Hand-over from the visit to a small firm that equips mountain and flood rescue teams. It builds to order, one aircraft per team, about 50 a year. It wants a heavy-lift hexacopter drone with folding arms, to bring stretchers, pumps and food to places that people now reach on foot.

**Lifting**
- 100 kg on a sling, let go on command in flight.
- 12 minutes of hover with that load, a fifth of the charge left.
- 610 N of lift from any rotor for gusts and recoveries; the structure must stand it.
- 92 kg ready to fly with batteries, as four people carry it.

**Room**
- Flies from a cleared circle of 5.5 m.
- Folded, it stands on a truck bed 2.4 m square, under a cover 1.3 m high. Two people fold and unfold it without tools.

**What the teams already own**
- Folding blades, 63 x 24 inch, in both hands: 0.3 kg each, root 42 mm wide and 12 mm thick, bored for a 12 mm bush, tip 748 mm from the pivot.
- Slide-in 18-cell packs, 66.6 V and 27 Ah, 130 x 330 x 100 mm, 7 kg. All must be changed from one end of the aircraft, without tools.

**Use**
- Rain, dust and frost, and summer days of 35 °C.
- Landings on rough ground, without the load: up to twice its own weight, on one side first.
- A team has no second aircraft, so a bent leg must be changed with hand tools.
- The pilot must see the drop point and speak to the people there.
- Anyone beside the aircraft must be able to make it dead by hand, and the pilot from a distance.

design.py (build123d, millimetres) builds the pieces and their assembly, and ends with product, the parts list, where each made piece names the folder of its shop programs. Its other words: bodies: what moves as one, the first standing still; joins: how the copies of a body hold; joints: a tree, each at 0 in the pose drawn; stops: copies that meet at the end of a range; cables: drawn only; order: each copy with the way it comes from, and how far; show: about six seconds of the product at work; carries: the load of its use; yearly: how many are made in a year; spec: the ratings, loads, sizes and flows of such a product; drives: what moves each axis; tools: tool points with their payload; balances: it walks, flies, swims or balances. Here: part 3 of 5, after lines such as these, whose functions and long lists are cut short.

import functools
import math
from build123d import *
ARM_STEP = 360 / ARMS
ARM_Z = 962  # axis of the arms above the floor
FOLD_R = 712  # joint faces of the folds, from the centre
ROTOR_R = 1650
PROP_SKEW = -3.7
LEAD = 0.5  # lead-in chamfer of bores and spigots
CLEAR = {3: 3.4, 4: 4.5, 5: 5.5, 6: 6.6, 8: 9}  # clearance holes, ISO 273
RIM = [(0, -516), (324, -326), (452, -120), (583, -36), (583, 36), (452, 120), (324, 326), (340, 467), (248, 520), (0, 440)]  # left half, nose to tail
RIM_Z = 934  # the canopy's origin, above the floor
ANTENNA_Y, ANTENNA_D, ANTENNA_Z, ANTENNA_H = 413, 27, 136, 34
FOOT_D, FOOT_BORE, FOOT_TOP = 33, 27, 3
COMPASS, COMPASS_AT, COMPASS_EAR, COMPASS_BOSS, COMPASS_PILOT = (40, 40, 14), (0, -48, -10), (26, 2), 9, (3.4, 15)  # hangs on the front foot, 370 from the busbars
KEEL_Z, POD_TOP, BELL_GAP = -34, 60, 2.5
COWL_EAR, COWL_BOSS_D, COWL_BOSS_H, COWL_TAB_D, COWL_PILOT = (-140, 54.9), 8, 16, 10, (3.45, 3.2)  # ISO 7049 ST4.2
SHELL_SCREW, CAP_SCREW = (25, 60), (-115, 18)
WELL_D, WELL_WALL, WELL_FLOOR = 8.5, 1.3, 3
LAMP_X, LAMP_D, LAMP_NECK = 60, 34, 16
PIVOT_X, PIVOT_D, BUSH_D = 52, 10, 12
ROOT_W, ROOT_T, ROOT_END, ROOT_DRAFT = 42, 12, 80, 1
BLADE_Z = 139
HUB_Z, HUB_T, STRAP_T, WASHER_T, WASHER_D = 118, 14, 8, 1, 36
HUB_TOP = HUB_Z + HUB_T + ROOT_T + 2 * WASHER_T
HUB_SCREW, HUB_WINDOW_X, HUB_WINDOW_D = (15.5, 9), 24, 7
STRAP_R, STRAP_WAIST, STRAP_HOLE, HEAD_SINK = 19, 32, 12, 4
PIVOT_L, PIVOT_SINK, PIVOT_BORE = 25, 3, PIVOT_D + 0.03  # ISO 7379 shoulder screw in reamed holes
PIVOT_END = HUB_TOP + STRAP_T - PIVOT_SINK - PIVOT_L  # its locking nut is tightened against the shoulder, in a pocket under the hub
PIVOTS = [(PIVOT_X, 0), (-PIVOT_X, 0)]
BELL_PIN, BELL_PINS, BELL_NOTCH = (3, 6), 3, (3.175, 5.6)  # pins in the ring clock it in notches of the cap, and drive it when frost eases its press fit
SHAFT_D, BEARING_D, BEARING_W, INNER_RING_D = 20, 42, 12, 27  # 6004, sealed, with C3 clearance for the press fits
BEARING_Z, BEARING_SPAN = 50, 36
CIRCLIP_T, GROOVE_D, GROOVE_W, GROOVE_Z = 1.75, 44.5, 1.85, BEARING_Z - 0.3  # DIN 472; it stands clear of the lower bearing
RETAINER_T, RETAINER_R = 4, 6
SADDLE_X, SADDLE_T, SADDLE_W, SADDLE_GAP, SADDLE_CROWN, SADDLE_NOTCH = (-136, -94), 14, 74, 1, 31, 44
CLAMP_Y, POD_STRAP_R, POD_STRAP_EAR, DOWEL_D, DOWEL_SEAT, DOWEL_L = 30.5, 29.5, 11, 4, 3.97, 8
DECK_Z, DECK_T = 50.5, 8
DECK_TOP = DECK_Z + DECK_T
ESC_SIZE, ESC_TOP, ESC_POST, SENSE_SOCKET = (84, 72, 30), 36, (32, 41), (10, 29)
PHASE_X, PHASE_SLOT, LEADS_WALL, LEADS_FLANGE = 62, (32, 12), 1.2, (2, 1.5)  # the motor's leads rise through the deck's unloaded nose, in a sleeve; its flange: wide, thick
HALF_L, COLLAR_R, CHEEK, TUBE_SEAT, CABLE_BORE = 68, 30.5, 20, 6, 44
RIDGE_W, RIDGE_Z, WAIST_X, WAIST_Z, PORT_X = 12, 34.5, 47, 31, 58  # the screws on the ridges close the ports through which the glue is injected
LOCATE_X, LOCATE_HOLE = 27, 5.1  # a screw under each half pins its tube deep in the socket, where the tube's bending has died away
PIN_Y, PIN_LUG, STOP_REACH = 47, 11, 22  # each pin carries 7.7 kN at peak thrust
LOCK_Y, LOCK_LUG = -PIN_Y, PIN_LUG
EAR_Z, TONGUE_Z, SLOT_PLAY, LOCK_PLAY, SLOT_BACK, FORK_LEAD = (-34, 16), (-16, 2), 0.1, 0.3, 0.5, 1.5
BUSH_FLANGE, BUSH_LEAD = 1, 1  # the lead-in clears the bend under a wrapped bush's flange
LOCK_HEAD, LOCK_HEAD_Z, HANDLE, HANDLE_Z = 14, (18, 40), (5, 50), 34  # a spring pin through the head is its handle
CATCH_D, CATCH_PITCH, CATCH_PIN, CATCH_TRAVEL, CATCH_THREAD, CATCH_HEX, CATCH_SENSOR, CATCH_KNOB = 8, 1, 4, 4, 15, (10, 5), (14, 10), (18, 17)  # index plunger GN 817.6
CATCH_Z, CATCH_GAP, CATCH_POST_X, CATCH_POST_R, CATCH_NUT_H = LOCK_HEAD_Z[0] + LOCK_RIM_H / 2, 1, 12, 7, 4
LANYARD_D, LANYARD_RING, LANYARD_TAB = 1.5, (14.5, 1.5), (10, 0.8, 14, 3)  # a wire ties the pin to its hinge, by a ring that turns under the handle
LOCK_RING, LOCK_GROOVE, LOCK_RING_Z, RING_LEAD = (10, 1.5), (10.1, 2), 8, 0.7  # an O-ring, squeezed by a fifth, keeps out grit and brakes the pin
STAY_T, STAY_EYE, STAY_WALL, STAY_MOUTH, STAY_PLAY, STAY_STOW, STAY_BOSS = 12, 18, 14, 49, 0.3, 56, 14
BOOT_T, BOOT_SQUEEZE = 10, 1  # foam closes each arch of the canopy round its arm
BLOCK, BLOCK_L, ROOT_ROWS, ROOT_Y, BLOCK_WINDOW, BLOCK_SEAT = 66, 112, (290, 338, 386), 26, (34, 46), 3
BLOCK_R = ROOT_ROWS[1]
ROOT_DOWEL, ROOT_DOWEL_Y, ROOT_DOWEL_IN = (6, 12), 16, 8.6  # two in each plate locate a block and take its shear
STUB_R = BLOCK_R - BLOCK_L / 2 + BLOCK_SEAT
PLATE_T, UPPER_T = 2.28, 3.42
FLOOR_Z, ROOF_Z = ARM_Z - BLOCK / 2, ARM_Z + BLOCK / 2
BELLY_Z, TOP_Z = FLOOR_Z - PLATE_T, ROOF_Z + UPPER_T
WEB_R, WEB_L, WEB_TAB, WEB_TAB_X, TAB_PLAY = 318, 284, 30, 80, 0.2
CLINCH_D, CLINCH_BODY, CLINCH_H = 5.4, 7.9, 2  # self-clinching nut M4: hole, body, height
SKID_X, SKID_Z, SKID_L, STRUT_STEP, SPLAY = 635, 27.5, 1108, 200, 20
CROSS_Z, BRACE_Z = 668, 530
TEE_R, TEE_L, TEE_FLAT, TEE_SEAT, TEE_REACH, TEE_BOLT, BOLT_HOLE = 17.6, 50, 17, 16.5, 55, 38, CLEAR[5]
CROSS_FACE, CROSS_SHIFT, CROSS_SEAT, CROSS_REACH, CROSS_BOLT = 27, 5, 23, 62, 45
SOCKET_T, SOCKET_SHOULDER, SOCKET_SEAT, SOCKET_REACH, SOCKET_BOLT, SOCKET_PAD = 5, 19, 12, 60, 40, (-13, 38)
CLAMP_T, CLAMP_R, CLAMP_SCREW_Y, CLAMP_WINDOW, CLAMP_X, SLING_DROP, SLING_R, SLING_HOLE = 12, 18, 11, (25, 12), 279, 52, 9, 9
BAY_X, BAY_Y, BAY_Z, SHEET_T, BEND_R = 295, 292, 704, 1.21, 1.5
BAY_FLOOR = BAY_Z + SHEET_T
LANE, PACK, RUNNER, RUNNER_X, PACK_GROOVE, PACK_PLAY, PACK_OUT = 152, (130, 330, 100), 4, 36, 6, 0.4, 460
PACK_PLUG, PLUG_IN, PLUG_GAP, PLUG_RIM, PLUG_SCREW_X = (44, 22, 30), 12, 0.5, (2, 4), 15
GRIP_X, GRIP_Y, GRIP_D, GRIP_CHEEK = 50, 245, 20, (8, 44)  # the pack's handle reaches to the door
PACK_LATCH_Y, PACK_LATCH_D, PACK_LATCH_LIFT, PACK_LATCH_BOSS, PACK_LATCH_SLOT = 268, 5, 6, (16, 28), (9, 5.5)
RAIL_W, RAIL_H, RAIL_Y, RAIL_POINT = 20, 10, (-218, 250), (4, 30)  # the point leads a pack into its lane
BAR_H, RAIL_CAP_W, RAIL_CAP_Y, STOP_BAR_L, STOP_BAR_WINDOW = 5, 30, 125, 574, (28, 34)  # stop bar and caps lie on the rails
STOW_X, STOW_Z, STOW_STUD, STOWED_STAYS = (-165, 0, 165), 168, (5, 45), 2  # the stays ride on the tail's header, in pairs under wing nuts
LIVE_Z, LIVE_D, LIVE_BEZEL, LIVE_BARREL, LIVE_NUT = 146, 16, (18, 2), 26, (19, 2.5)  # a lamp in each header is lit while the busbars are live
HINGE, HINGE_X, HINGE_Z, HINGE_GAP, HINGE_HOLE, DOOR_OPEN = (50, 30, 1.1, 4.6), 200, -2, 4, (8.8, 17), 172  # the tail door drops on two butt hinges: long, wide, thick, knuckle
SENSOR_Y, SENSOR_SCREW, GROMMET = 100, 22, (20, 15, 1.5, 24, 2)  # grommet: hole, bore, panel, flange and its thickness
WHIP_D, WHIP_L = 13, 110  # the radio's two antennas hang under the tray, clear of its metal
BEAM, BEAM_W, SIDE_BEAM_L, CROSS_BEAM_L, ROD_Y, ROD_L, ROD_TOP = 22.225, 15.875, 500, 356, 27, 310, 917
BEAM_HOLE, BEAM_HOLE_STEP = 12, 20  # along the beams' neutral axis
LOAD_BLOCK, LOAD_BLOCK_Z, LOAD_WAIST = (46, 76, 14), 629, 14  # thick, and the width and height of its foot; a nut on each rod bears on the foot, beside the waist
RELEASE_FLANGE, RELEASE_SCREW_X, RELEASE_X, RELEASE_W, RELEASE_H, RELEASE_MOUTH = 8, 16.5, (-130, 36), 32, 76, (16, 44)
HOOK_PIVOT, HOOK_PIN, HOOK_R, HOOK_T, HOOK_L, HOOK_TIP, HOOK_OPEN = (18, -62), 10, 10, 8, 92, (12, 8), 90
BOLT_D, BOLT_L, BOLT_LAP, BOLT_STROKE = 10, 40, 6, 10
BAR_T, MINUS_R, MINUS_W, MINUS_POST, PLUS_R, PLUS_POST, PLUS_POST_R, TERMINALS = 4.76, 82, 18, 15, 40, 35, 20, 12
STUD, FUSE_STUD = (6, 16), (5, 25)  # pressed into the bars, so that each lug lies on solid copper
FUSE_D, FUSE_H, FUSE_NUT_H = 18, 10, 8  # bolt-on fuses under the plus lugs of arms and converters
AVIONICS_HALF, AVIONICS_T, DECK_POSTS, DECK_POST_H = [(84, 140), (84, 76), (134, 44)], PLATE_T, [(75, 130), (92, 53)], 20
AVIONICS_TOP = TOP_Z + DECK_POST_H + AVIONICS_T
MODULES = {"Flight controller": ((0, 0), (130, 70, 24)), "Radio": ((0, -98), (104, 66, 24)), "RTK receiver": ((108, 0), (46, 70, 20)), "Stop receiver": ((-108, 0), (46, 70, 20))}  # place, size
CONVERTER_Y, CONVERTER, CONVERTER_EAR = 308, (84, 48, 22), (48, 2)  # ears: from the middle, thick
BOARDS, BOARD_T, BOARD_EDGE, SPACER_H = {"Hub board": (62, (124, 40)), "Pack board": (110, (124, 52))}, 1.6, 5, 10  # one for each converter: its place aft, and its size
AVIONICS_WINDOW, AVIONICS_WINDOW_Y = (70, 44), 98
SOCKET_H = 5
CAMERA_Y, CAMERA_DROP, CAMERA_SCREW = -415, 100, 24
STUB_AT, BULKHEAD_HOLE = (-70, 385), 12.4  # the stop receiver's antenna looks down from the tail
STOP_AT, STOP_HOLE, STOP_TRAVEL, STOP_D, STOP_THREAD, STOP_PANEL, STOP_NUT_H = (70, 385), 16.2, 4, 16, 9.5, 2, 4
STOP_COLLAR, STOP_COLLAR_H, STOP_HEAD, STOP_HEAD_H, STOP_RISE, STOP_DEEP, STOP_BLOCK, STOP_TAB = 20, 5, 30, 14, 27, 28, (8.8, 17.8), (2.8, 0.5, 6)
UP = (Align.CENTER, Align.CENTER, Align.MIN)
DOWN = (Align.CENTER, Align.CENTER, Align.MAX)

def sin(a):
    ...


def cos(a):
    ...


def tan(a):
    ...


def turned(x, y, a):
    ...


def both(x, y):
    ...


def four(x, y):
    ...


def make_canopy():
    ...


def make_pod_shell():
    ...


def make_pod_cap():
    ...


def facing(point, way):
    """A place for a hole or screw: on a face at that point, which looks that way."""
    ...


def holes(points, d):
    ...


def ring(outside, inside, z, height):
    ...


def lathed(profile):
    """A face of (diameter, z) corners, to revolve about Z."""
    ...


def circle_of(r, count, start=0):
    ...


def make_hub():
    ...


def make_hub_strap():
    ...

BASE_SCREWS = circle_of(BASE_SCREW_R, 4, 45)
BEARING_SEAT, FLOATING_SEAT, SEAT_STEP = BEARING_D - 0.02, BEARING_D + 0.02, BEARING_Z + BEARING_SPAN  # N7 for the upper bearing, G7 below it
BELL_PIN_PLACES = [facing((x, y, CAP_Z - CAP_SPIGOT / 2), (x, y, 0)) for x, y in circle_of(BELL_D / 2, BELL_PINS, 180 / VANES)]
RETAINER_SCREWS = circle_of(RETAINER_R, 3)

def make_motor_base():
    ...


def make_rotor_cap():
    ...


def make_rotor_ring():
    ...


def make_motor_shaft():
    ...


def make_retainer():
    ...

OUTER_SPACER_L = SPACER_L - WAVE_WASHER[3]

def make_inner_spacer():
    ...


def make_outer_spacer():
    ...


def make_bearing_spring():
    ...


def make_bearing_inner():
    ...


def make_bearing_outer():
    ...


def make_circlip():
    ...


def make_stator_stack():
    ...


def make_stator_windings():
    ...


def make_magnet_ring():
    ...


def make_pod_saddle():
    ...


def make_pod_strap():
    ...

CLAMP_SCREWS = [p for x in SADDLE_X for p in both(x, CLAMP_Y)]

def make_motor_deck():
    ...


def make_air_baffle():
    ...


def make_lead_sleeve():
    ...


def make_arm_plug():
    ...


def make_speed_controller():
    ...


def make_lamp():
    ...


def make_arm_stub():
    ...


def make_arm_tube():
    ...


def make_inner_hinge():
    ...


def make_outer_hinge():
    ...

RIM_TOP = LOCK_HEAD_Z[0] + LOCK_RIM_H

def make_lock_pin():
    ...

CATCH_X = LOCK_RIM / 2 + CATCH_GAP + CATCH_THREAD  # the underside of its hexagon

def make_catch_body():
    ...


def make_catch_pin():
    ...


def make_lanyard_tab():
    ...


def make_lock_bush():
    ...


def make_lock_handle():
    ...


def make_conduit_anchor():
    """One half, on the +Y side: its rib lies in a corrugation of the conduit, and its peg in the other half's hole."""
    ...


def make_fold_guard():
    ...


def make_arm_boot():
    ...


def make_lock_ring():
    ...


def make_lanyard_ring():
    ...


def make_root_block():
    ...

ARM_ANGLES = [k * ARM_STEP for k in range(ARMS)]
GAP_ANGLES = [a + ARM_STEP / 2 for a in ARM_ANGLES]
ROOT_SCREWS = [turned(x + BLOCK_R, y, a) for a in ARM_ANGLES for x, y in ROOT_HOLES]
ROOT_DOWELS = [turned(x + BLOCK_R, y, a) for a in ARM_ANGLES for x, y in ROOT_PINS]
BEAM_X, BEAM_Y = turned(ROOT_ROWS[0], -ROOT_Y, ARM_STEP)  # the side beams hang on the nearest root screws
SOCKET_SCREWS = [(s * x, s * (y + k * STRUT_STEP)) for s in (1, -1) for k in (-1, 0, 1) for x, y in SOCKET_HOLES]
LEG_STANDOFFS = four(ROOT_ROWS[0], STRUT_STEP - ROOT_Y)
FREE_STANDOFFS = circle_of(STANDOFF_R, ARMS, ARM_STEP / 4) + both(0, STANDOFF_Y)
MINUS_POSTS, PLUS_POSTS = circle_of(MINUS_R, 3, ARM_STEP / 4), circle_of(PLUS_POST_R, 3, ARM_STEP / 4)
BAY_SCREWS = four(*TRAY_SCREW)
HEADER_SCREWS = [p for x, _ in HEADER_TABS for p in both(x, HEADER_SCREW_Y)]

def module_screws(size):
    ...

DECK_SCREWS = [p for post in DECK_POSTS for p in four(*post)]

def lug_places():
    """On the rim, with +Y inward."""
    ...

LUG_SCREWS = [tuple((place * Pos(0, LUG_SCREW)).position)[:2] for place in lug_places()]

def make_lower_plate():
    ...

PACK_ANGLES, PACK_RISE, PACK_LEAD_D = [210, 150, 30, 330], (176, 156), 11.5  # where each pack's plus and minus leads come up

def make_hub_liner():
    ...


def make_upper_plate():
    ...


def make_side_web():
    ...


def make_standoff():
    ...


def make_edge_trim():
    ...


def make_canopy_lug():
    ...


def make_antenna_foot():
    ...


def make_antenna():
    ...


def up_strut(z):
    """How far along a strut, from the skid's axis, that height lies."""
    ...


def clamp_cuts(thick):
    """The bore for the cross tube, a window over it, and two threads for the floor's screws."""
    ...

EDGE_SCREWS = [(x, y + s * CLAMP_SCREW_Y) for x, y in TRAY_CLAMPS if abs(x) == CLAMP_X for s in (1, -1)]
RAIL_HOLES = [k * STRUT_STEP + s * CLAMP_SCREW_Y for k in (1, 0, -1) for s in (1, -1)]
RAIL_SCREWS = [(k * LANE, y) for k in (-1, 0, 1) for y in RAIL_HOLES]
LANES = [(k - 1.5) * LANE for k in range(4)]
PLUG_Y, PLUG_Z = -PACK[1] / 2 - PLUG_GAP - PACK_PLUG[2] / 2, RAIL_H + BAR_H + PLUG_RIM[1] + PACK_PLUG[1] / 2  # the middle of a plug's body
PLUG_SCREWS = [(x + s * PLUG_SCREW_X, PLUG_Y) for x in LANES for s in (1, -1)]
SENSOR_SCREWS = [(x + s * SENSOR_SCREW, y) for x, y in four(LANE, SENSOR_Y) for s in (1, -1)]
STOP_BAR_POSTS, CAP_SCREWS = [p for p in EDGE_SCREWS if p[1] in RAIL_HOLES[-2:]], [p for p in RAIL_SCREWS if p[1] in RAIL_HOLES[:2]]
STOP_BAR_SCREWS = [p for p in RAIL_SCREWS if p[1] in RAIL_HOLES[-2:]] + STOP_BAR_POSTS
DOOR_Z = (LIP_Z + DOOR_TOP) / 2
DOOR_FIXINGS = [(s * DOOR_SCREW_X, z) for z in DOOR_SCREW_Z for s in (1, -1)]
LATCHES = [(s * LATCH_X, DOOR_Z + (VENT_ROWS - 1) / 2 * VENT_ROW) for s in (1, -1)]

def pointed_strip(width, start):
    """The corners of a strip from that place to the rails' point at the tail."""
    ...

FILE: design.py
def make_battery_rail():
    with BuildPart() as rail:
        with BuildSketch():
            Polygon(*pointed_strip(RAIL_W, RAIL_Y[0]), align=None)
            holes([(0, y) for y in RAIL_HOLES], CLEAR[4])
            holes(both(0, ROD_Y), CLEAR[8])
        extrude(amount=RAIL_H)
    return rail.part


def make_rail_cap():
    with BuildPart() as cap:
        with BuildSketch():
            Polygon(*pointed_strip(RAIL_CAP_W, RAIL_CAP_Y), align=None)
            holes([(0, y) for y in RAIL_HOLES[:2]], CLEAR[4])
        extrude(amount=BAR_H)
    return cap.part


def make_pack_stop():
    """Its edge bottoms in the grooves of the packs, and it carries their plugs."""
    edge = PACK_GROOVE - PACK[1] / 2
    with BuildPart() as bar:
        with BuildSketch():
            with Locations((0, RAIL_Y[0])):
                RectangleRounded(STOP_BAR_L, edge - RAIL_Y[0], 3, align=UP[1:])
            with Locations(*[(s * (k * LANE + t * LANE / 5), (edge + RAIL_Y[0]) / 2) for s in (1, -1) for k, t in ((0, 1), (1, -1), (1, 1))]):
                RectangleRounded(*STOP_BAR_WINDOW, 6, mode=Mode.SUBTRACT)
            holes(STOP_BAR_SCREWS + PLUG_SCREWS, CLEAR[4])
        extrude(amount=BAR_H)
    return bar.part


def make_stop_spacer():
    return ring(8, 4.3, 0, RAIL_H)


def plug_section(play):
    """On the pack's nose: two power poles and the signal pins; two cut corners key it."""
    with BuildSketch(Plane.XZ.offset(PACK[1] / 2)) as section:
        with Locations((0, PLUG_Z)):
            Rectangle(PACK_PLUG[0] + play, PACK_PLUG[1] + play)
        chamfer(section.vertices().group_by(Axis.X)[0], 4)
    return section.sketch


def make_battery():
    (width, length, height), (thick, root), (boss, boss_h) = PACK, GRIP_CHEEK, PACK_LATCH_BOSS
    socket, grip_z = plug_section(PACK_PLAY), RUNNER + height / 2
    with BuildPart() as pack:
        with Locations((0, 0, RUNNER)):
            Box(*PACK, align=UP)
        fillet(pack.edges().filter_by(Axis.Y).group_by(Axis.Z)[-1], 6)
        with GridLocations(2 * RUNNER_X, 0, 2, 1):
            Box(10, length - 10, RUNNER, align=UP)
        with BuildSketch(Plane.XY.offset(RAIL_H - PACK_PLAY)):
            Rectangle(width, length)
            with Locations((0, PACK_GROOVE)):
                Rectangle(width - 2 * PACK_GROOVE, length, mode=Mode.SUBTRACT)
        extrude(amount=BAR_H + 2 * PACK_PLAY, mode=Mode.SUBTRACT)
        extrude(socket, PLUG_IN, dir=(0, 1, 0), mode=Mode.SUBTRACT)
        with BuildSketch(Plane.YZ.offset(GRIP_X), Plane.YZ.offset(-GRIP_X)):
            with Locations((0, grip_z)):
                Polygon(*both(length / 2, root / 2), *both(GRIP_Y, -GRIP_D / 2), align=None)
            with Locations((GRIP_Y, grip_z)):
                Circle(GRIP_D / 2)
        extrude(amount=thick / 2, both=True)
        with Locations(facing((0, GRIP_Y, grip_z), (1, 0, 0))):
            Cylinder(GRIP_D / 2, 2 * GRIP_X)
        with BuildSketch(Plane.YZ.offset(GRIP_X)):  # a leg down to the latch
            Polygon((length / 2, grip_z), (length / 2, grip_z - root / 2), (PACK_LATCH_Y, RUNNER), (PACK_LATCH_Y, boss_h), (GRIP_Y + GRIP_D / 2, boss_h), (GRIP_Y + GRIP_D / 2, grip_z), align=None)
        extrude(amount=thick / 2, both=True)
        with Locations((GRIP_X, PACK_LATCH_Y, boss_h)):
            Cylinder(boss / 2, boss_h - 1, align=DOWN)
            Hole(PACK_LATCH_D / 2 + 0.03)
    return pack.part


def make_battery_latch():
    (across, low), tip = PACK_LATCH_BOSS, 1 - PACK_LATCH_LIFT
    section = lathed([(0, tip), (PACK_LATCH_D - 2, tip), (PACK_LATCH_D, tip + 1), (PACK_LATCH_D, low), (0.6 * across, low), (0.6 * across, low + 8), (across, low + 12), (across, low + 16), (0, low + 16)])
    with BuildPart() as pin:
        revolve(section, Axis.Z)
    return pin.part

def make_battery_plug():
    nose = plug_section(0)
    with BuildPart() as plug:
        extrude(nose, PLUG_IN - PLUG_GAP, dir=(0, 1, 0))
        chamfer(plug.edges().group_by(Axis.Y)[-1], 1.5)
        extrude(nose, PLUG_GAP, dir=(0, -1, 0))
        with Locations((0, PLUG_Y, PLUG_Z)):
            Box(PACK_PLUG[0] + 2 * PLUG_RIM[0], PACK_PLUG[2], PACK_PLUG[1] + 2 * PLUG_RIM[1])
        with Locations(*[(s * PLUG_SCREW_X, PLUG_Y, RAIL_H + BAR_H) for s in (1, -1)]):
            Cylinder(4 / 2, 9, align=UP, mode=Mode.SUBTRACT)
    return plug.part


def beam_holes(length, bolts):
    """Places of the lightening holes, which keep away from the bolts."""
    last = int(length / 2 // BEAM_HOLE_STEP) - 1
    return [k * BEAM_HOLE_STEP for k in range(-last, last + 1) if all(abs(k * BEAM_HOLE_STEP - x) > BEAM for x, _ in bolts)]


def load_beam(length, bolts):
    """Flat bar on edge along X, its top at z = 0; each bolt is a place and a hole."""
    with BuildPart() as beam:
        with BuildSketch():
            Rectangle(length, BEAM_W)
            for x, d in bolts:
                holes([(x, 0)], d)
        extrude(amount=-BEAM)
        with BuildSketch(Plane.XZ):
            with Locations(*[(x, -BEAM / 2) for x in beam_holes(length, bolts)]):
                Circle(BEAM_HOLE / 2)
        extrude(amount=BEAM_W, both=True, mode=Mode.SUBTRACT)
    return beam.part


SIDE_BEAM_BOLTS = [(x, CLEAR[6]) for x in (-BEAM_Y, -ROD_Y, ROD_Y, BEAM_Y)]
CROSS_BEAM_BOLTS = [(-BEAM_X, CLEAR[6]), (0, CLEAR[8]), (BEAM_X, CLEAR[6])]


def make_side_beam():
    return load_beam(SIDE_BEAM_L, SIDE_BEAM_BOLTS)


def make_cross_beam():
    return load_beam(CROSS_BEAM_L, CROSS_BEAM_BOLTS)


RELEASE_SCREWS = four(RELEASE_SCREW_X, ROD_Y)


def make_load_block():
    """On the middle cross tube: the rods take a load's weight, and tube and floor its pull to the side."""
    (thick, width, foot), bottom = LOAD_BLOCK, LOAD_BLOCK_Z - CROSS_Z
    with BuildPart() as block:
        with BuildSketch(Plane.YZ):
            with Locations((0, bottom)):
                Rectangle(2 * CLAMP_R, BAY_Z - LOAD_BLOCK_Z, align=UP[1:])
                Rectangle(width, foot, align=UP[1:])
            holes([(s * CLAMP_R, bottom + foot + LOAD_WAIST / 2) for s in (1, -1)], LOAD_WAIST)
        extrude(amount=thick / 2, both=True)
        clamp_cuts(thick)
        with Locations(*[facing((x, y, bottom), (0, 0, -1)) for x, y in both(0, ROD_Y)]):
            Hole(CLEAR[8] / 2)
        with Locations(*[facing((x, y, bottom), (0, 0, -1)) for x, y in RELEASE_SCREWS]):
            Hole(6 / 2)
    return block.part


HOOK_SEAT, HOOK_END = HOOK_PIVOT[1] + HOOK_R, HOOK_PIVOT[0] - HOOK_L  # the beam's top, on which the sling's ring hangs at x = 0; its tip
BOLT_AT = (HOOK_END + BOLT_LAP, 0, HOOK_SEAT - HOOK_TIP[1] - BOLT_D / 2)


def make_cargo_release():
    """The beam lies in a slot across the mouth. When the bolt is drawn back, the load swings it down and slides off."""
    (mouth, rise), flare, play = RELEASE_MOUTH, RELEASE_H + HOOK_SEAT, 0.1
    with BuildPart() as unit:
        with BuildSketch(Plane.XZ) as side:
            Polygon((RELEASE_X[0], -RELEASE_H), (RELEASE_X[1], -RELEASE_H), (RELEASE_X[1], 0), (RELEASE_X[0], 0), align=None)
            chamfer(side.vertices().group_by(Axis.Y)[0], 3)
            with Locations((0, -RELEASE_H)):
                SlotOverall(2 * rise, mouth, rotation=90, mode=Mode.SUBTRACT)
            Polygon((-mouth / 2, HOOK_SEAT), (-mouth / 2 - flare, -RELEASE_H), (-mouth / 2, -RELEASE_H), align=None, mode=Mode.SUBTRACT)
        extrude(amount=RELEASE_W / 2, both=True)
        with BuildSketch():
            RectangleRounded(*LOAD_BLOCK[:2], 4)
            holes(both(0, ROD_Y), CLEAR[8])
            holes(RELEASE_SCREWS, CLEAR[6])
        extrude(amount=-RELEASE_FLANGE)
        with Locations((HOOK_END - 2, 0, HOOK_SEAT + play)):
            Box(HOOK_L + HOOK_R + 2 + play, HOOK_T + 2 * play, RELEASE_H, align=(Align.MIN, Align.CENTER, Align.MAX), mode=Mode.SUBTRACT)
        with Locations(facing((HOOK_PIVOT[0], 0, HOOK_PIVOT[1]), (0, 1, 0))):
            Cylinder(HOOK_PIN / 2, RELEASE_W + 2)
        with Locations(facing(BOLT_AT, (1, 0, 0))):
            Cylinder(BOLT_D / 2 + 0.03, BOLT_L + BOLT_STROKE + play, align=DOWN, mode=Mode.SUBTRACT)
    return unit.part


def make_release_beam():
    flat, deep = HOOK_TIP
    with BuildPart() as beam:
        with BuildSketch(Plane.XZ):
            with Locations(HOOK_PIVOT):
                Circle(HOOK_R)
                Polygon((0, -HOOK_R), (0, HOOK_R), (-HOOK_L, HOOK_R), (-HOOK_L, HOOK_R - deep), (flat - HOOK_L, HOOK_R - deep), (-HOOK_PIVOT[0], -HOOK_R), align=None)
            holes([HOOK_PIVOT], HOOK_PIN + 0.06)
        extrude(amount=HOOK_T / 2, both=True)
    return beam.part


def make_release_bolt():
    with BuildPart() as bolt:
        with Locations(facing(BOLT_AT, (1, 0, 0))):
            Cylinder(BOLT_D / 2, BOLT_L, align=DOWN)
        chamfer(bolt.edges().group_by(Axis.X)[-1], LEAD)
    return bolt.part


# ================================================================ electrics
CONVERTER_ANGLES = [90, 270]
FUSED_ANGLES = ARM_ANGLES + CONVERTER_ANGLES
LIVE_ANGLES = (75, 105)  # the live lamps have a stud of their own on each bar
PLUS_STUDS = [turned(PLUS_R, 0, a) for a in PACK_ANGLES] + [turned(PLUS_POST_R, 0, LIVE_ANGLES[0])]
MINUS_STUDS = circle_of(MINUS_R, TERMINALS) + [turned(MINUS_R, 0, LIVE_ANGLES[1])]
FUSE_STUDS = [turned(PLUS_R, 0, a) for a in FUSED_ANGLES]


def busbar(radius, bore_d, posts, studs):
    with BuildPart() as bar:
        with BuildSketch():
            Circle(radius + MINUS_W / 2)
            holes([(0, 0)], bore_d)
            holes(posts, CLEAR[5])
            for places, d in studs:
                holes(places, d)
        extrude(amount=BAR_T)
    return bar.part


MINUS_HOLES, PLUS_HOLES = [(MINUS_STUDS, STUD[0])], [(PLUS_STUDS, STUD[0]), (FUSE_STUDS, FUSE_STUD[0])]


def make_minus_busbar():
    return busbar(MINUS_R, 2 * MINUS_R - MINUS_W, MINUS_POSTS, MINUS_HOLES)


def make_plus_busbar():
    return busbar(PLUS_R, PLUS_POST_R + 4, PLUS_POSTS, PLUS_HOLES)


def make_fuse():
    return ring(FUSE_D, FUSE_STUD[0] + 1.4, 0, FUSE_H)


def make_fuse_nut():
    """Its insulating collar centres lug and fuse on the stud, which neither may touch."""
    with BuildPart() as part:
        with BuildSketch():
            RegularPolygon(10 / 2, 6, major_radius=False)
        extrude(amount=FUSE_NUT_H)
        Cylinder(6.3 / 2, 5, align=DOWN)
        Hole(FUSE_STUD[0] / 2)
    return part.part


def threaded_post(d, height, thread, depth):
    with BuildPart() as post:
        Cylinder(d / 2, height, align=UP)
        with Locations((0, 0, height), facing((0, 0, 0), (0, 0, -1))):
            Cylinder(thread / 2, depth, align=DOWN, mode=Mode.SUBTRACT)
    return post.part


def make_short_insulator():
    return threaded_post(14, MINUS_POST, 5, 6.5)


def make_tall_insulator():
    return threaded_post(14, PLUS_POST, 5, 10)


def make_deck_post():
    return ring(8, 4, 0, DECK_POST_H)


def make_board_spacer():
    return ring(6, 3, 0, SPACER_H)


PACK_LUG, POWER_LUG, SMALL_LUG = (15, 3, 30, 11), (12, 2, 24, 7.5), (10, 1.7, 18, 5.5)  # palm width and thickness, reach from the stud, barrel


def ring_terminal(width, palm, reach, barrel, eye=6.4):
    with BuildPart() as lug:
        with BuildSketch():
            Circle(width / 2)
            Polygon((0, -width / 2), (width / 2, -width / 2), (reach * 0.6, -barrel / 4), (reach * 0.6, barrel / 4), (width / 2, width / 2), (0, width / 2), align=None)
            holes([(0, 0)], eye)
        extrude(amount=palm)
        with BuildSketch(Plane.YZ.offset(reach)):
            with Locations((0, barrel / 2 + 0.05)):
                Circle(barrel / 2)
        extrude(amount=-reach / 2)
    return lug.part


def make_pack_terminal():
    return ring_terminal(*PACK_LUG)


def make_power_terminal():
    return ring_terminal(*POWER_LUG)


def make_small_terminal():
    return ring_terminal(*SMALL_LUG)


def make_live_lamp():
    with BuildPart() as lamp:
        Cylinder(LIVE_BEZEL[0] / 2, LIVE_BEZEL[1], align=UP)
        chamfer(lamp.edges().group_by(Axis.Z)[-1], 0.7)
        Cylinder(LIVE_D / 3, 2 * LIVE_BEZEL[1], align=UP)  # lens
        fillet(lamp.edges().group_by(Axis.Z)[-1], 1.7)
        Cylinder(LIVE_D / 2, LIVE_BARREL, align=DOWN)
    return lamp.part


def make_live_nut():
    with BuildPart() as part:
        with BuildSketch(Plane.XY.offset(-SHEET_T)):
            RegularPolygon(LIVE_NUT[0] / 2, 6, major_radius=False)
            Circle(LIVE_D / 2, mode=Mode.SUBTRACT)
        extrude(amount=-LIVE_NUT[1])
    return part.part


def make_avionics_deck():
    side = [(x, -y) for x, y in AVIONICS_HALF] + AVIONICS_HALF[::-1]
    with BuildPart() as deck:
        with BuildSketch() as plan:
            Polygon(*side, *[(-x, -y) for x, y in side], align=None)
            fillet(plan.vertices(), 8)
            holes(DECK_SCREWS, CLEAR[4])
            holes(MODULE_SCREWS + BOARD_SCREWS, CLEAR[3])
            with Locations(*both(0, AVIONICS_WINDOW_Y)):
                RectangleRounded(*AVIONICS_WINDOW, 12, mode=Mode.SUBTRACT)
        extrude(amount=AVIONICS_T)
    return deck.part


MODULE_SCREWS = [(at[0] + x, at[1] + y) for at, size in MODULES.values() for x, y in module_screws(size)]
BOARD_HOLES = {name: four(*(side / 2 - BOARD_EDGE for side in size)) for name, (_, size) in BOARDS.items()}
BOARD_SCREWS = [(x, at + y) for name, (at, _) in BOARDS.items() for x, y in BOARD_HOLES[name]]


def bare_board(name):
    with BuildPart() as board:
        with BuildSketch():
            Rectangle(*BOARDS[name][1])
            holes(BOARD_HOLES[name], 3.2)
        extrude(amount=BOARD_T)
    return board.part


def make_hub_board():
    return bare_board("Hub board")


def make_pack_board():
    return bare_board("Pack board")


def module_case(size, sockets, feet=True):
    """A cased module with keyed sockets on its lid, and two tapped feet."""
    with BuildPart() as case:
        with BuildSketch():
            RectangleRounded(*size[:2], 4)
        extrude(amount=size[2])
        chamfer(case.edges().group_by(Axis.Z)[-1], 1)
        with BuildSketch(Plane.XY.offset(size[2])) as plugs:
            with Locations(*sockets):
                Polygon((-4, -6), (4, -6), (4, 4), (2, 6), (-4, 6), align=None)
        extrude(plugs.sketch, SOCKET_H, dir=(0, 0, 1))
        if feet:
            with Locations(*[facing((x, y, 0), (0, 0, -1)) for x, y in module_screws(size)]):
                Cylinder(3 / 2, 6, align=DOWN, mode=Mode.SUBTRACT)
    return case.part


SOCKETS = {"Flight controller": [(52, 0), (52, 22), (-52, 22), (-52, 0), (-52, -22), (52, -22), (-32, 22), (32, 22), (32, 0), (-32, -22), (32, -22), (-32, 0)],  # motors 1 to 6, both buses, RTK, compass, radio, stop
           "Radio": [(42, 20), (42, -20), (-42, 20), (-42, -20), (30, -20)], "RTK receiver": [(-12, 20), (10, 24), (10, -24)], "Stop receiver": [(12, 24), (12, 0), (-12, 24), (-12, 0), (12, -24), (-12, -24)],
           "Compass": [(0, 0)], "Converter": [(-32, 0), (32, 0)]}


def make_flight_controller():
    size = MODULES["Flight controller"][1]
    case = module_case(size, SOCKETS["Flight controller"])
    with BuildPart() as unit:
        add(case)
        with Locations((0, 0, size[2])):
            Box(38, 38, 14, align=UP)  # damped inertial sensors
    return unit.part


def make_radio():
    size = MODULES["Radio"][1]
    case = module_case(size, SOCKETS["Radio"])
    with BuildPart() as unit:
        add(case)
        with BuildSketch(Plane.XY.offset(size[2])):  # fan
            RectangleRounded(44, 44, 4)
            Circle(20, mode=Mode.SUBTRACT)
            Circle(8)
            with PolarLocations(14, 7):
                Rectangle(14, 1.5, rotation=25)
        extrude(amount=8)
    return unit.part


def make_rtk_receiver():
    return module_case(MODULES["RTK receiver"][1], SOCKETS["RTK receiver"])


def make_stop_receiver():
    return module_case(MODULES["Stop receiver"][1], SOCKETS["Stop receiver"])


def ears(reach, thick, width):
    """Two ears for M4 or ST4.2 screws."""
    with BuildSketch() as plan:
        SlotCenterToCenter(2 * reach, width)
        holes([(s * reach, 0) for s in (1, -1)], CLEAR[4])
    extrude(plan.sketch, thick, dir=(0, 0, 1))


def make_compass():
    case = module_case(COMPASS, SOCKETS["Compass"], feet=False)
    with BuildPart() as unit:
        add(case)
        ears(*COMPASS_EAR, 10)
    return unit.part


def make_converter():
    case = module_case(CONVERTER, SOCKETS["Converter"], feet=False)
    with BuildPart() as unit:
        add(case)
        ears(*CONVERTER_EAR, 12)
        with Locations((0, 0, CONVERTER[2])):
            with GridLocations(7, 0, 7, 1):
                Box(2, CONVERTER[1] - 8, 6, align=UP)
    return unit.part


def hung_unit_holes():
    with Locations((SENSOR_SCREW, 0), (-SENSOR_SCREW, 0)):
        Cylinder(4 / 2, 11, align=DOWN, mode=Mode.SUBTRACT)


def make_link_antenna():
    with BuildPart() as antenna:
        with BuildSketch():
            SlotCenterToCenter(2 * SENSOR_SCREW, 18)
        extrude(amount=-14)
        Cylinder(WHIP_D / 2, WHIP_L, align=DOWN)
        fillet(antenna.edges().group_by(Axis.Z)[0], 4)
        hung_unit_holes()
    return antenna.part


def make_loudspeaker():
    horn = lathed([(0, 0), (72, 0), (72, -26), (84, -48), (108, -70), (103, -70), (78, -48), (50, -32), (34, -32), (26, -58), (0, -62)])
    with BuildPart() as unit:
        revolve(horn, Axis.Z)
        hung_unit_holes()
    return unit.part


def make_height_radar():
    with BuildPart() as unit:
        with BuildSketch():
            RectangleRounded(72, 72, 8)
        extrude(amount=-20)
        chamfer(unit.edges().group_by(Axis.Z)[0], 3)
        hung_unit_holes()
    return unit.part


def make_gimbal_base():
    with BuildPart() as base:
        with BuildSketch():
            RectangleRounded(2 * CAMERA_SCREW + 14, 2 * CAMERA_SCREW + 14, 7)
        extrude(amount=-12)
        Cylinder(24, 24, align=DOWN)
        with Locations(*four(CAMERA_SCREW, CAMERA_SCREW)):
            Cylinder(4 / 2, 10, align=DOWN, mode=Mode.SUBTRACT)
        with Locations((0, 0, -14)):
            Cylinder(6.05, 10, align=DOWN, mode=Mode.SUBTRACT)
    return base.part


def make_gimbal_yaw_arm():
    with BuildPart() as arm:
        with BuildSketch(Plane.YZ) as side:
            Polygon((0, -28), (0, -40), (40, -40), (50, -52), (50, -CAMERA_DROP), (62, -CAMERA_DROP), (62, -46), (46, -28), align=None)
        extrude(side.sketch, 12, both=True)
        with Locations((0, 0, -24.1)):
            Cylinder(22, 16.9, align=DOWN)
            Cylinder(6, 9, align=UP)
        with Locations(facing((0, 48, -CAMERA_DROP), (0, 1, 0))):
            Cylinder(18, 16, align=UP)
            Cylinder(5.05, 9, align=UP, mode=Mode.SUBTRACT)
    return arm.part


def make_gimbal_fork():
    with BuildPart() as fork:
        with BuildSketch(Plane.XY.offset(-CAMERA_DROP)):
            Polygon((-46, 0), (-36.1, 0), (-36.1, 30), (-28, 38), (28, 38), (36.1, 30), (36.1, 0), (46, 0), (46, 34), (32, 47.9), (-32, 47.9), (-46, 34), align=None)
        extrude(amount=10, both=True)
        with Locations(*[facing((s * 36.1, 0, -CAMERA_DROP), (s, 0, 0)) for s in (1, -1)]):
            Cylinder(16, 12, align=UP)
            Cylinder(5.05, 7, align=UP, mode=Mode.SUBTRACT)
        with Locations(facing((0, 47.9, -CAMERA_DROP), (0, 1, 0))):
            Cylinder(5, 8, align=UP)
    return fork.part


def make_camera():
    with BuildPart() as camera:
        with Locations(facing((0, 0, -CAMERA_DROP), (1, 0, 0))):
            Cylinder(31, 72)
            chamfer(camera.edges().filter_by(GeomType.CIRCLE), 6)
            Cylinder(5, 84)
        with Locations(facing((0, -52, -CAMERA_DROP), (0, -1, 0))):
            Cylinder(23, 52, align=DOWN)
            Cone(16, 20, 4, align=DOWN, mode=Mode.SUBTRACT)
    return camera.part


def make_stop_body():
    with BuildPart() as body:
        Cylinder(STOP_COLLAR / 2, STOP_COLLAR_H, align=UP)
        fillet(body.edges().group_by(Axis.Z)[-1], 1.2)
        Cylinder(STOP_D / 2, STOP_THREAD, align=DOWN)
        with Locations((0, 0, STOP_COLLAR_H)):
            Cylinder(0.41 * STOP_D + 0.15, 2 * STOP_TRAVEL + 2, mode=Mode.SUBTRACT)
    return body.part


def make_stop_head():
    with BuildPart() as head:
        with Locations((0, 0, STOP_RISE)):
            Cylinder(STOP_HEAD / 2, STOP_HEAD_H, align=DOWN)
        fillet(head.edges().group_by(Axis.Z)[-1], STOP_HEAD_H / 2)
        fillet(head.edges().group_by(Axis.Z)[0], 1.5)
        with Locations((0, 0, STOP_COLLAR_H - 0.8)):
            Cylinder(0.41 * STOP_D, STOP_RISE - STOP_COLLAR_H - 2, align=UP)
        with BuildSketch(Plane.XY.offset(STOP_RISE)):  # arrows that show the way to turn
            for a in (0, 120, 240):
                SlotArc(CenterArc((0, 0), 0.19 * STOP_HEAD, a, 60), 0.035 * STOP_HEAD)
                with Locations(Location(turned(0.19 * STOP_HEAD, 0, a), a + 30)):
                    RegularPolygon(0.07 * STOP_HEAD, 3)
        extrude(amount=-0.7, mode=Mode.SUBTRACT)
    return head.part


def make_stop_nut():
    with BuildPart() as collar:
        with Locations((0, 0, -STOP_PANEL - STOP_NUT_H / 2)):
            Cylinder(STOP_COLLAR / 2, STOP_NUT_H)
            with PolarLocations(STOP_COLLAR / 2, 12):
                Cylinder(1, STOP_NUT_H, mode=Mode.SUBTRACT)
            Cylinder(STOP_D / 2, STOP_NUT_H, mode=Mode.SUBTRACT)
    return collar.part


def make_stop_contacts():
    with BuildPart() as contacts:
        with Locations((0, 0, -STOP_THREAD)):
            Box(STOP_COLLAR, STOP_COLLAR, 6, align=DOWN)
        fillet(contacts.edges().filter_by(Axis.Z), 2)
        with Locations((0, 0, -STOP_DEEP)):
            with GridLocations(STOP_BLOCK[0], 0, 2, 1):
                Box(STOP_BLOCK[0] - 0.3, STOP_BLOCK[1], STOP_DEEP - STOP_THREAD - 6, align=UP)
            with GridLocations(STOP_BLOCK[0], STOP_BLOCK[1] - 1.6 * STOP_TAB[0], 2, 2):
                Box(*STOP_TAB, align=DOWN)
    return contacts.part


# ================================================================ standard parts
CAP_HEAD = {4: (7, 4, 3), 5: (8.5, 5, 4), 6: (10, 6, 5)}  # ISO 4762: across, high, key
BUTTON_HEAD = {3: (5.7, 1.65, 2), 4: (7.6, 2.2, 2.5)}  # ISO 7380
NUTS = {3: (5.5, 2.4), 5: (8, 4.7), 6: (10, 5.2), 8: (13, 6.8), 12: (18, 6)}  # across flats, high
WASHERS = {6: (12, 6.4, 0.5), 8: (16, 8.4, 1.6)}  # outside, bore, thick: ISO 7089, and for M6 the spring washer DIN 137


def hex_socket(z, key, depth):
    with BuildSketch(Plane.XY.offset(z)) as recess:
        RegularPolygon(key / 2, 6, major_radius=False)
    extrude(recess.sketch, depth, dir=(0, 0, -1), mode=Mode.SUBTRACT)


@functools.cache
def cap_screw(d, length):
    across, high, key = CAP_HEAD[d]
    with BuildPart() as screw:
        Cylinder(across / 2, high, align=UP)
        Cylinder(d / 2, length, align=DOWN)
        hex_socket(high, key, 0.55 * high)
    return screw.part


@functools.cache
def button_screw(d, length):
    across, high, key = BUTTON_HEAD[d]
    section = lathed([(0, -length), (d, -length), (d, 0), (across, 0), (across, 0.25 * high), (0.6 * across, high), (0, high)])
    with BuildPart() as screw:
        revolve(section, Axis.Z)
        hex_socket(high, key, 0.6 * high)
    return screw.part


def make_tapping_screw():
    section = lathed([(0, -16), (0.8, -16), (4.2, -12.6), (4.2, 0), (8, 0), (8, 2), (5.2, 3.5), (0, 3.5)])
    with BuildPart() as screw:
        revolve(section, Axis.Z)
        with Locations((0, 0, 3.5)):
            for a in (0, 90):
                Box(4.2, 1, 2, rotation=(0, 0, a), align=DOWN, mode=Mode.SUBTRACT)
    return screw.part


@functools.cache
def nut(d, collar=0.0, thin=None):
    """A hexagon nut; with a collar, one with a nylon insert."""
    flats, high = NUTS[d][0], thin or NUTS[d][1]
    with BuildPart() as part:
        with BuildSketch():
            RegularPolygon(flats / 2, 6, major_radius=False)
        extrude(amount=high)
        if collar:
            Cylinder(0.47 * flats, high + collar, align=UP)
        Hole(d / 2)
    return part.part


def make_wing_nut():
    """DIN 315, M5."""
    wing = [(4, 2.3), (9.5, 6), (12.5, 11.5), (12.5, 13), (8.5, 13), (4, 6.5)]
    with BuildPart() as part:
        with BuildSketch(Plane.XZ):
            Polygon(*wing, align=None)
            mirror(about=Plane.YZ)
        extrude(amount=1, both=True)
        Cone(10 / 2, 8 / 2, 6.5, align=UP)
        Hole(5 / 2)
    return part.part


def washer(d):
    outside, inside, thick = WASHERS[d]
    return ring(outside, inside, 0, thick)


def shoulder_screw(length):
    """ISO 7379, 10 mm shoulder and M8; the origin is the shoulder's end."""
    section = lathed([(0, -13), (8, -13), (8, -2.8), (6.25, -2.8), (6.25, 0), (PIVOT_D - 0.02, 0), (PIVOT_D - 0.02, length), (16, length), (16, length + 6.4), (14.8, length + 7), (0, length + 7)])
    with BuildPart() as screw:
        revolve(section, Axis.Z)
        hex_socket(length + 7, 5, 4.2)
    return screw.part


def make_flanged_bush():
    section = lathed([(PIVOT_D + 0.02, -8), (BUSH_D, -8), (BUSH_D, 0), (18, 0), (18, BUSH_FLANGE), (PIVOT_D + 0.02, BUSH_FLANGE)])
    with BuildPart() as bush:
        revolve(section, Axis.Z)
    return bush.part


def make_blade_bush():
    ends = [(BUSH_D, 0.6), (BUSH_D - 1.2 * tan(20), 0), (PIVOT_D + 0.4, 0), (PIVOT_D, 0.2)]
    section = lathed(ends + [(d, ROOT_T - z) for d, z in ends[::-1]])
    with BuildPart() as bush:
        revolve(section, Axis.Z)
        with Locations((0, -BUSH_D / 2)):
            Box(0.2, BUSH_D, 3 * ROOT_T, mode=Mode.SUBTRACT)  # the joint
    return bush.part


@functools.cache
def clinch_nut():
    section = lathed([(4, -0.9), (CLINCH_D, -0.9), (CLINCH_D, 0), (CLINCH_BODY, 0), (CLINCH_BODY, CLINCH_H), (4, CLINCH_H)])
    with BuildPart() as part:
        revolve(section, Axis.Z)
    return part.part


def stud(d, length):
    with BuildPart() as part:
        Cylinder(d / 2, length, align=UP)
        chamfer(part.edges().group_by(Axis.Z)[-1], 0.6)
    return part.part


def make_insert():
    return ring(5, 4, -8, 8)


def dowel(d, length):
    with BuildPart() as pin:
        Cylinder(d / 2, length, align=UP)
        chamfer(pin.edges().filter_by(GeomType.CIRCLE), d / 10)
    return pin.part


def make_grommet():
    hole, inside, panel, flange, thick = GROMMET
    with BuildPart() as grommet:
        with Locations((0, 0, thick / 2), (0, 0, -panel - thick / 2)):
            Cylinder(flange / 2, thick)
        fillet(grommet.edges().filter_by(GeomType.CIRCLE), 0.4 * thick)
        Cylinder(hole / 2, panel, align=DOWN)
        Hole(inside / 2)
    return grommet.part


def make_hanger_rod():
    with BuildPart() as rod:
        Cylinder(8 / 2, ROD_L, align=DOWN)
    return rod.part


# ================================================================ places
ABOVE, BELOW = (0, 0, 1), (0, 0, -1)
SIDES = [Rot(0, 0, 0), Rot(0, 0, 180)]


def on_top(points, z):
    return [Pos(x, y, z) for x, y in points]


def under(points, z):
    return [facing((x, y, z), BELOW) for x, y in points]


def each(frames, places):
    return [frame * place for frame in frames for place in places]


def without(points, others):
    return [p for p in points if all(math.dist(p, q) > 1 for q in others)]


ARM_PLACES = [Rot(0, 0, a) * Pos(0, 0, ARM_Z) for a in ARM_ANGLES]
FOLDS = each(ARM_PLACES, [Pos(FOLD_R, 0)])
PODS = each(ARM_PLACES, [Pos(ROTOR_R, 0)])
ROTORS = each(PODS, [Rot(0, 0, 90 + PROP_SKEW)])
ROOTS = [side * Pos(PIVOT_X, 0, BLADE_Z) for side in SIDES]
SADDLES = each(PODS, [Pos(x, 0) for x in SADDLE_X])
BEARINGS = each(PODS, [Pos(0, 0, BEARING_Z + k * BEARING_SPAN) for k in (0, 1)])
CATCHES = each(FOLDS, [Location(Plane((CATCH_X, LOCK_Y, CATCH_Z), x_dir=(0, 1, 0), z_dir=(1, 0, 0)))])
LANYARD_TABS = each(FOLDS, [Pos(-PORT_X, 0, RIDGE_Z) * Rot(0, 0, -90)])
BELL_DOWELS = each(each(ROTORS, BELL_PIN_PLACES), [Pos(0, 0, -BELL_PIN[1] - 0.1)])
SCREW_SEAT = HUB_TOP + STRAP_T - HEAD_SINK
RIM_REACH = [RIM[3][0], turned(*RIM[7], -ARM_STEP)[0], turned(*RIM[0], ARM_STEP)[0]]  # where the side, tail and nose arms cross the rim
BOOTS = [place * Location(Plane.YZ.offset(RIM_REACH[k] - BOOT_T + 1)) for place, k in zip(ARM_PLACES, (0, 1, 1, 0, 2, 2))]

BEAM_SCREWS = four(BEAM_X, BEAM_Y)
STANDOFFS = FREE_STANDOFFS + LEG_STANDOFFS
CROSS_BEAM_Z = BELLY_Z - BEAM
RODS = both(0, ROD_Y)

LEG_ROWS = [k * STRUT_STEP for k in (-1, 0, 1)]
LEGS = each(SIDES, [Pos(SKID_X, y, SKID_Z) * Rot(0, -SPLAY, 0) for y in LEG_ROWS])  # at the skid's axis, Z up the strut
ALONG_SKID = Location(Plane((0, 0, 0), x_dir=ABOVE, z_dir=(0, 1, 0)))
SKIDS = each(LEGS[1::3], [ALONG_SKID])
SKID_ENDS = [Rot(0, 0, 0), Rot(180, 0, 0)]
AT_BRACE, AT_CROSS = Pos(0, 0, up_strut(BRACE_Z)), Pos(0, 0, up_strut(CROSS_Z))
LEG_BOLTS = [((0, 0, 0), (1, 0, 0), TEE_R), ((0, 0, TEE_BOLT), (1, 0, 0), TEE_FLAT), ((0, 0, up_strut(BRACE_Z)), (1, 0, 0), TEE_R), ((0, 0, up_strut(CROSS_Z)), (0, 1, 0), TEE_R),
             ((-CROSS_BOLT * cos(SPLAY), 0, up_strut(CROSS_Z) + CROSS_BOLT * sin(SPLAY)), (0, 1, 0), TEE_FLAT), ((0, 0, up_strut(BELLY_Z) - SOCKET_BOLT), (0, 1, 0), TEE_FLAT)]  # middle, head's side, half the grip
BOLT_HEADS, BOLT_NUTS = (each(LEGS, [facing(Vector(middle) + Vector(way) * s * half, Vector(way) * s) for middle, way, half in LEG_BOLTS]) for s in (1, -1))

BAY = Pos(0, 0, BAY_Z)
DOORS = each(SIDES, [BAY * Location(Plane((0, BAY_Y, DOOR_Z), x_dir=(-1, 0, 0), z_dir=(0, 1, 0)))])  # tail and nose


def on_door(k, places, z):
    """Fixings that stand so far out from a door's inner face; those at zero or less look inward."""
    return [DOORS[k] * facing((x, height - DOOR_Z, z), ABOVE if z > 0 else BELOW) for x, height in places]


DOOR_NUTS, LATCH_PLACES = on_door(1, DOOR_FIXINGS, -SHEET_T), each(DOORS[:1], [Pos(x, z - DOOR_Z, SHEET_T) for x, z in LATCHES])
HINGES = each(DOORS[:1], [Pos(x, HINGE_Z - DOOR_Z, SHEET_T) for x in (HINGE_X, -HINGE_X)])
PACKS = [Pos(x, 0, BAY_FLOOR) for x in LANES]
FLOOR_SCREWS, BARE_RAIL_SCREWS = without(EDGE_SCREWS, STOP_BAR_POSTS) + SENSOR_SCREWS, without(RAIL_SCREWS, STOP_BAR_SCREWS + CAP_SCREWS)
ON_BAR = BAY_FLOOR + RAIL_H + BAR_H
LIVE_LAMPS = each(DOORS, [Pos(0, LIVE_Z - DOOR_Z)])
STOW_PLACES = each(DOORS[:1], [Pos(x, STOW_Z - DOOR_Z) for x in STOW_X])
STAYS = each(STOW_PLACES, [Pos(-STAY_STOW, -sum(TONGUE_Z) / 2, (k + 0.5) * STAY_EYE) * Rot(-90, 0, 0) for k in range(STOWED_STAYS)])
RELEASE = Pos(0, 0, LOAD_BLOCK_Z)

MINUS_TOP, PLUS_TOP = FLOOR_Z + MINUS_POST + BAR_T, FLOOR_Z + PLUS_POST + BAR_T
FUSE_TOP = PLUS_TOP + FUSE_H
PACK_TERMINALS, POWER_TERMINALS, SMALL_TERMINALS = (each([Rot(0, 0, a) for a in angles], [Pos(PLUS_R, 0, plus), Pos(MINUS_R, 0, MINUS_TOP)])
                                                    for angles, plus in ((PACK_ANGLES, PLUS_TOP), (ARM_ANGLES, FUSE_TOP), (CONVERTER_ANGLES, FUSE_TOP)))
FUSED_PALMS = each(POWER_TERMINALS[0::2], [Pos(0, 0, POWER_LUG[1])]) + each(SMALL_TERMINALS[0::2], [Pos(0, 0, SMALL_LUG[1])])
LIVE_TERMINALS = [Rot(0, 0, LIVE_ANGLES[0]) * Pos(PLUS_POST_R, 0, PLUS_TOP) * SIDES[1], Rot(0, 0, LIVE_ANGLES[1]) * Pos(MINUS_R, 0, MINUS_TOP)]
PALMS = each(PACK_TERMINALS, [Pos(0, 0, PACK_LUG[1])]) + each(POWER_TERMINALS[1::2], [Pos(0, 0, POWER_LUG[1])]) + each(SMALL_TERMINALS[1::2] + LIVE_TERMINALS, [Pos(0, 0, SMALL_LUG[1])])
CONVERTERS = each(SIDES, [Pos(0, CONVERTER_Y, TOP_Z)])
DECK_UNDERSIDE, BOARD_Z = AVIONICS_TOP - AVIONICS_T, AVIONICS_TOP + SPACER_H
MODULE_PLACES = {name: Pos(*at, AVIONICS_TOP) for name, (at, _) in MODULES.items()}
GIMBAL, STOP, CANOPY = Pos(0, CAMERA_Y, BELLY_Z), facing((*STOP_AT, BELLY_Z), BELOW), Pos(0, 0, RIM_Z)
ANTENNAS, STOP_STUB = each(SIDES, [CANOPY * Pos(0, ANTENNA_Y, ANTENNA_Z)]), facing((*STUB_AT, BELLY_Z), BELOW)
COMPASS_PLACE = ANTENNAS[1] * Pos(*COMPASS_AT) * Rot(180, 0, 0)


def copies(piece, places):
    return [place * piece for place in places]


if __name__ == "__main__":
    assembly = Compound(children=[
        Pos(0, 0, BELLY_Z) * make_lower_plate(),  # Lower plate-1
        Pos(0, 0, ROOF_Z) * make_upper_plate(),  # Upper plate-1

        *copies(make_side_web(), [Rot(0, 0, a) * Location(Plane.YZ) * Pos(0, ARM_Z, WEB_R - PLATE_T / 2) for a in GAP_ANGLES]),  # Side web
        *copies(make_standoff(), on_top(STANDOFFS, FLOOR_Z)),  # Standoff
        *copies(make_root_block(), each(ARM_PLACES, [Pos(BLOCK_R, 0)])),  # Root block
        *copies(dowel(*ROOT_DOWEL), on_top(ROOT_DOWELS, ROOF_Z - ROOT_DOWEL_IN) + under(ROOT_DOWELS, FLOOR_Z + ROOT_DOWEL_IN)),  # Root dowel
        Pos(0, 0, FLOOR_Z) * make_hub_liner(),  # Hub liner-1
        *copies(cap_screw(6, 12), on_top(ROOT_SCREWS + STANDOFFS, TOP_Z)),  # Upper plate screw
        *copies(cap_screw(6, 12), under(without(ROOT_SCREWS, SOCKET_SCREWS + BEAM_SCREWS) + FREE_STANDOFFS, BELLY_Z)),  # Lower plate screw
        *copies(clinch_nut(), on_top(BAY_SCREWS + HEADER_SCREWS, FLOOR_Z)),  # Plate nut
        Pos(0, 0, BELLY_Z) * make_edge_trim(),  # Edge trim-1
        CANOPY * make_canopy(),  # Canopy-1
        *copies(make_canopy_lug(), each([CANOPY], lug_places())),  # Canopy lug
        *copies(make_insert(), under(LUG_SCREWS, FLOOR_Z)),  # Lug insert
        *copies(button_screw(4, 10), under(LUG_SCREWS, BELLY_Z)),  # Canopy screw
        *copies(make_antenna_foot(), ANTENNAS),  # Antenna foot
        *copies(make_antenna(), ANTENNAS),  # Antenna
        *copies(nut(12), each(ANTENNAS, under([(0, 0)], -FOOT_TOP)) + on_top([STUB_AT], FLOOR_Z)),  # Antenna nut
        STOP_STUB * make_antenna(),  # Stop antenna-1

        *copies(make_arm_stub(), each(ARM_PLACES, [Pos(STUB_R, 0)])),  # Arm stub
        *copies(cap_screw(5, 10), each(ARM_PLACES, [facing((BLOCK_R, -BLOCK / 2, 0), (0, -1, 0))])),  # Root locating screw
        *copies(make_arm_boot(), BOOTS),  # Arm boot
        *copies(make_inner_hinge(), FOLDS),  # Inner hinge
        *copies(make_outer_hinge(), FOLDS),  # Outer hinge
        *copies(cap_screw(5, 12), each(FOLDS, under([(-LOCATE_X, 0)], -WAIST_Z))),  # Stub locating screw
        *copies(cap_screw(5, 8), each(FOLDS, [Pos(-PORT_X, 0, RIDGE_Z + LANYARD_TAB[1]), *under([(-PORT_X, 0)], -RIDGE_Z)])),  # Stub port screw
        *copies(cap_screw(5, 8), each(FOLDS, under([(LOCATE_X, 0)], -WAIST_Z))),  # Arm locating screw
        *copies(cap_screw(5, 8), each(FOLDS, [facing((PORT_X, 0, s * RIDGE_Z), (0, 0, s)) for s in (1, -1)])),  # Arm port screw
        *copies(make_conduit_anchor(), each(FOLDS, [Location(Plane((-LEAD, 0, 0), x_dir=(0, s, 0), z_dir=(1, 0, 0))) for s in (-1, 1)])),  # Conduit anchor
        *copies(make_fold_guard(), each(FOLDS, [facing((LEAD, 0, 0), (-1, 0, 0))])),  # Fold guard
        *copies(make_flanged_bush(), each(FOLDS, [Pos(0, PIN_Y, TONGUE_Z[1]), facing((0, PIN_Y, TONGUE_Z[0]), BELOW)])),  # Fold bush
        *copies(shoulder_screw(EAR_Z[1] - EAR_Z[0]), each(FOLDS, [Pos(0, PIN_Y, EAR_Z[0])])),  # Fold pin
        *copies(washer(8), each(FOLDS, under([(0, PIN_Y)], EAR_Z[0]))),  # Fold washer
        *copies(nut(8, 2.4), each(FOLDS, under([(0, PIN_Y)], EAR_Z[0] - WASHERS[8][2]))),  # Fold nut
        *copies(make_lock_bush(), each(FOLDS, [Pos(0, LOCK_Y)])),  # Lock bush
        *copies(make_lock_pin(), each(FOLDS, [Pos(0, LOCK_Y)])),  # Lock pin
        *copies(make_lock_handle(), each(FOLDS, [facing((0, LOCK_Y, HANDLE_Z), (1, 0, 0))])),  # Lock handle
        *copies(make_lock_ring(), each(FOLDS, [Pos(0, LOCK_Y, LOCK_RING_Z)])),  # Lock ring
        *copies(make_lanyard_ring(), each(FOLDS, [Pos(0, LOCK_Y, RIM_TOP + LANYARD_RING[1] / 2)])),  # Lanyard ring
        *copies(make_lanyard_tab(), LANYARD_TABS),  # Lanyard tab
        *copies(make_catch_body(), CATCHES),  # Catch body
        *copies(make_catch_pin(), CATCHES),  # Catch pin
        *copies(nut(CATCH_D, thin=CATCH_NUT_H), each(CATCHES, [Pos(0, 0, CHEEK - CATCH_X)])),  # Catch nut
        *copies(make_arm_tube(), each(FOLDS, [Pos(TUBE_SEAT, 0)])),  # Arm tube

        *copies(make_pod_saddle(), SADDLES),  # Pod saddle
        *copies(make_pod_strap(), SADDLES),  # Pod strap
        *copies(dowel(DOWEL_D, DOWEL_L), each(SADDLES, [Pos(0, 0, SADDLE_CROWN - DOWEL_L - 0.2)])),  # Saddle dowel
        *copies(make_motor_deck(), each(PODS, [Pos(0, 0, DECK_Z)])),  # Motor deck
        *copies(make_air_baffle(), each(PODS, [Pos(0, 0, DECK_TOP)])),  # Air baffle
        *copies(make_lead_sleeve(), each(PODS, [Pos(PHASE_X, 0, DECK_Z)])),  # Lead sleeve
        *copies(cap_screw(5, 70), each(PODS, on_top(CLAMP_SCREWS, DECK_TOP))),  # Clamp screw
        *copies(make_speed_controller(), PODS),  # Speed controller
        *copies(make_arm_plug(), PODS),  # Arm plug
        *copies(cap_screw(4, 20), each(PODS, under(four(*ESC_POST), ESC_TOP))),  # Controller screw
        *copies(make_pod_shell(), PODS),  # Pod shell
        *copies(make_pod_cap(), PODS),  # Pod cap
        *copies(cap_screw(4, 10), each(PODS, under(both(*SHELL_SCREW), DECK_Z - WELL_FLOOR))),  # Shell screw
        *copies(cap_screw(4, 10), each(PODS, on_top(both(*CAP_SCREW), DECK_TOP + WELL_FLOOR))),  # Cap screw
        *copies(make_tapping_screw(), each(PODS, under(both(*COWL_EAR), -WELL_FLOOR))),  # Cowl screw
        *copies(make_lamp(), each(PODS, [Pos(LAMP_X, 0, KEEL_Z)])),  # Lamp

        *copies(make_motor_base(), PODS),  # Motor base
        *copies(cap_screw(6, 16), each(PODS, under(BASE_SCREWS, DECK_Z))),  # Motor screw
        *copies(make_stator_stack(), PODS),  # Stator stack
        *copies(make_stator_windings(), PODS),  # Stator windings
        *copies(make_bearing_outer(), BEARINGS),  # Bearing outer ring
        *copies(make_bearing_inner(), BEARINGS),  # Bearing inner ring
        *copies(make_bearing_spring(), each(PODS, [Pos(0, 0, BEARING_Z + BEARING_W)])),  # Bearing spring
        *copies(make_outer_spacer(), each(PODS, [Pos(0, 0, SEAT_STEP - OUTER_SPACER_L)])),  # Outer spacer
        *copies(make_inner_spacer(), each(PODS, [Pos(0, 0, BEARING_Z + BEARING_W)])),  # Inner spacer
        *copies(make_circlip(), each(PODS, [Pos(0, 0, GROOVE_Z - CIRCLIP_T)])),  # Circlip
        *copies(make_motor_shaft(), ROTORS),  # Motor shaft
        *copies(make_retainer(), each(ROTORS, [Pos(0, 0, BEARING_Z - RETAINER_T)])),  # Retainer
        *copies(cap_screw(4, 12), each(ROTORS, under(RETAINER_SCREWS, BEARING_Z - RETAINER_T))),  # Retainer screw
        *copies(make_rotor_cap(), ROTORS),  # Rotor cap
        *copies(make_rotor_ring(), ROTORS),  # Rotor ring
        *copies(dowel(*BELL_PIN), BELL_DOWELS),  # Bell pin
        *copies(make_magnet_ring(), ROTORS),  # Magnet ring

        *copies(make_hub(), ROTORS),  # Hub
        *copies(make_hub_strap(), ROTORS),  # Hub strap
        *copies(cap_screw(6, 45), each(ROTORS, on_top(four(*HUB_SCREW), SCREW_SEAT))),  # Hub screw
        *copies(shoulder_screw(PIVOT_L), each(ROTORS, on_top(PIVOTS, PIVOT_END))),  # Pivot screw
        *copies(washer(8), each(ROTORS, under(PIVOTS, PIVOT_END))),  # Pivot washer
        *copies(nut(8, 2.4), each(ROTORS, under(PIVOTS, PIVOT_END - WASHERS[8][2]))),  # Pivot nut
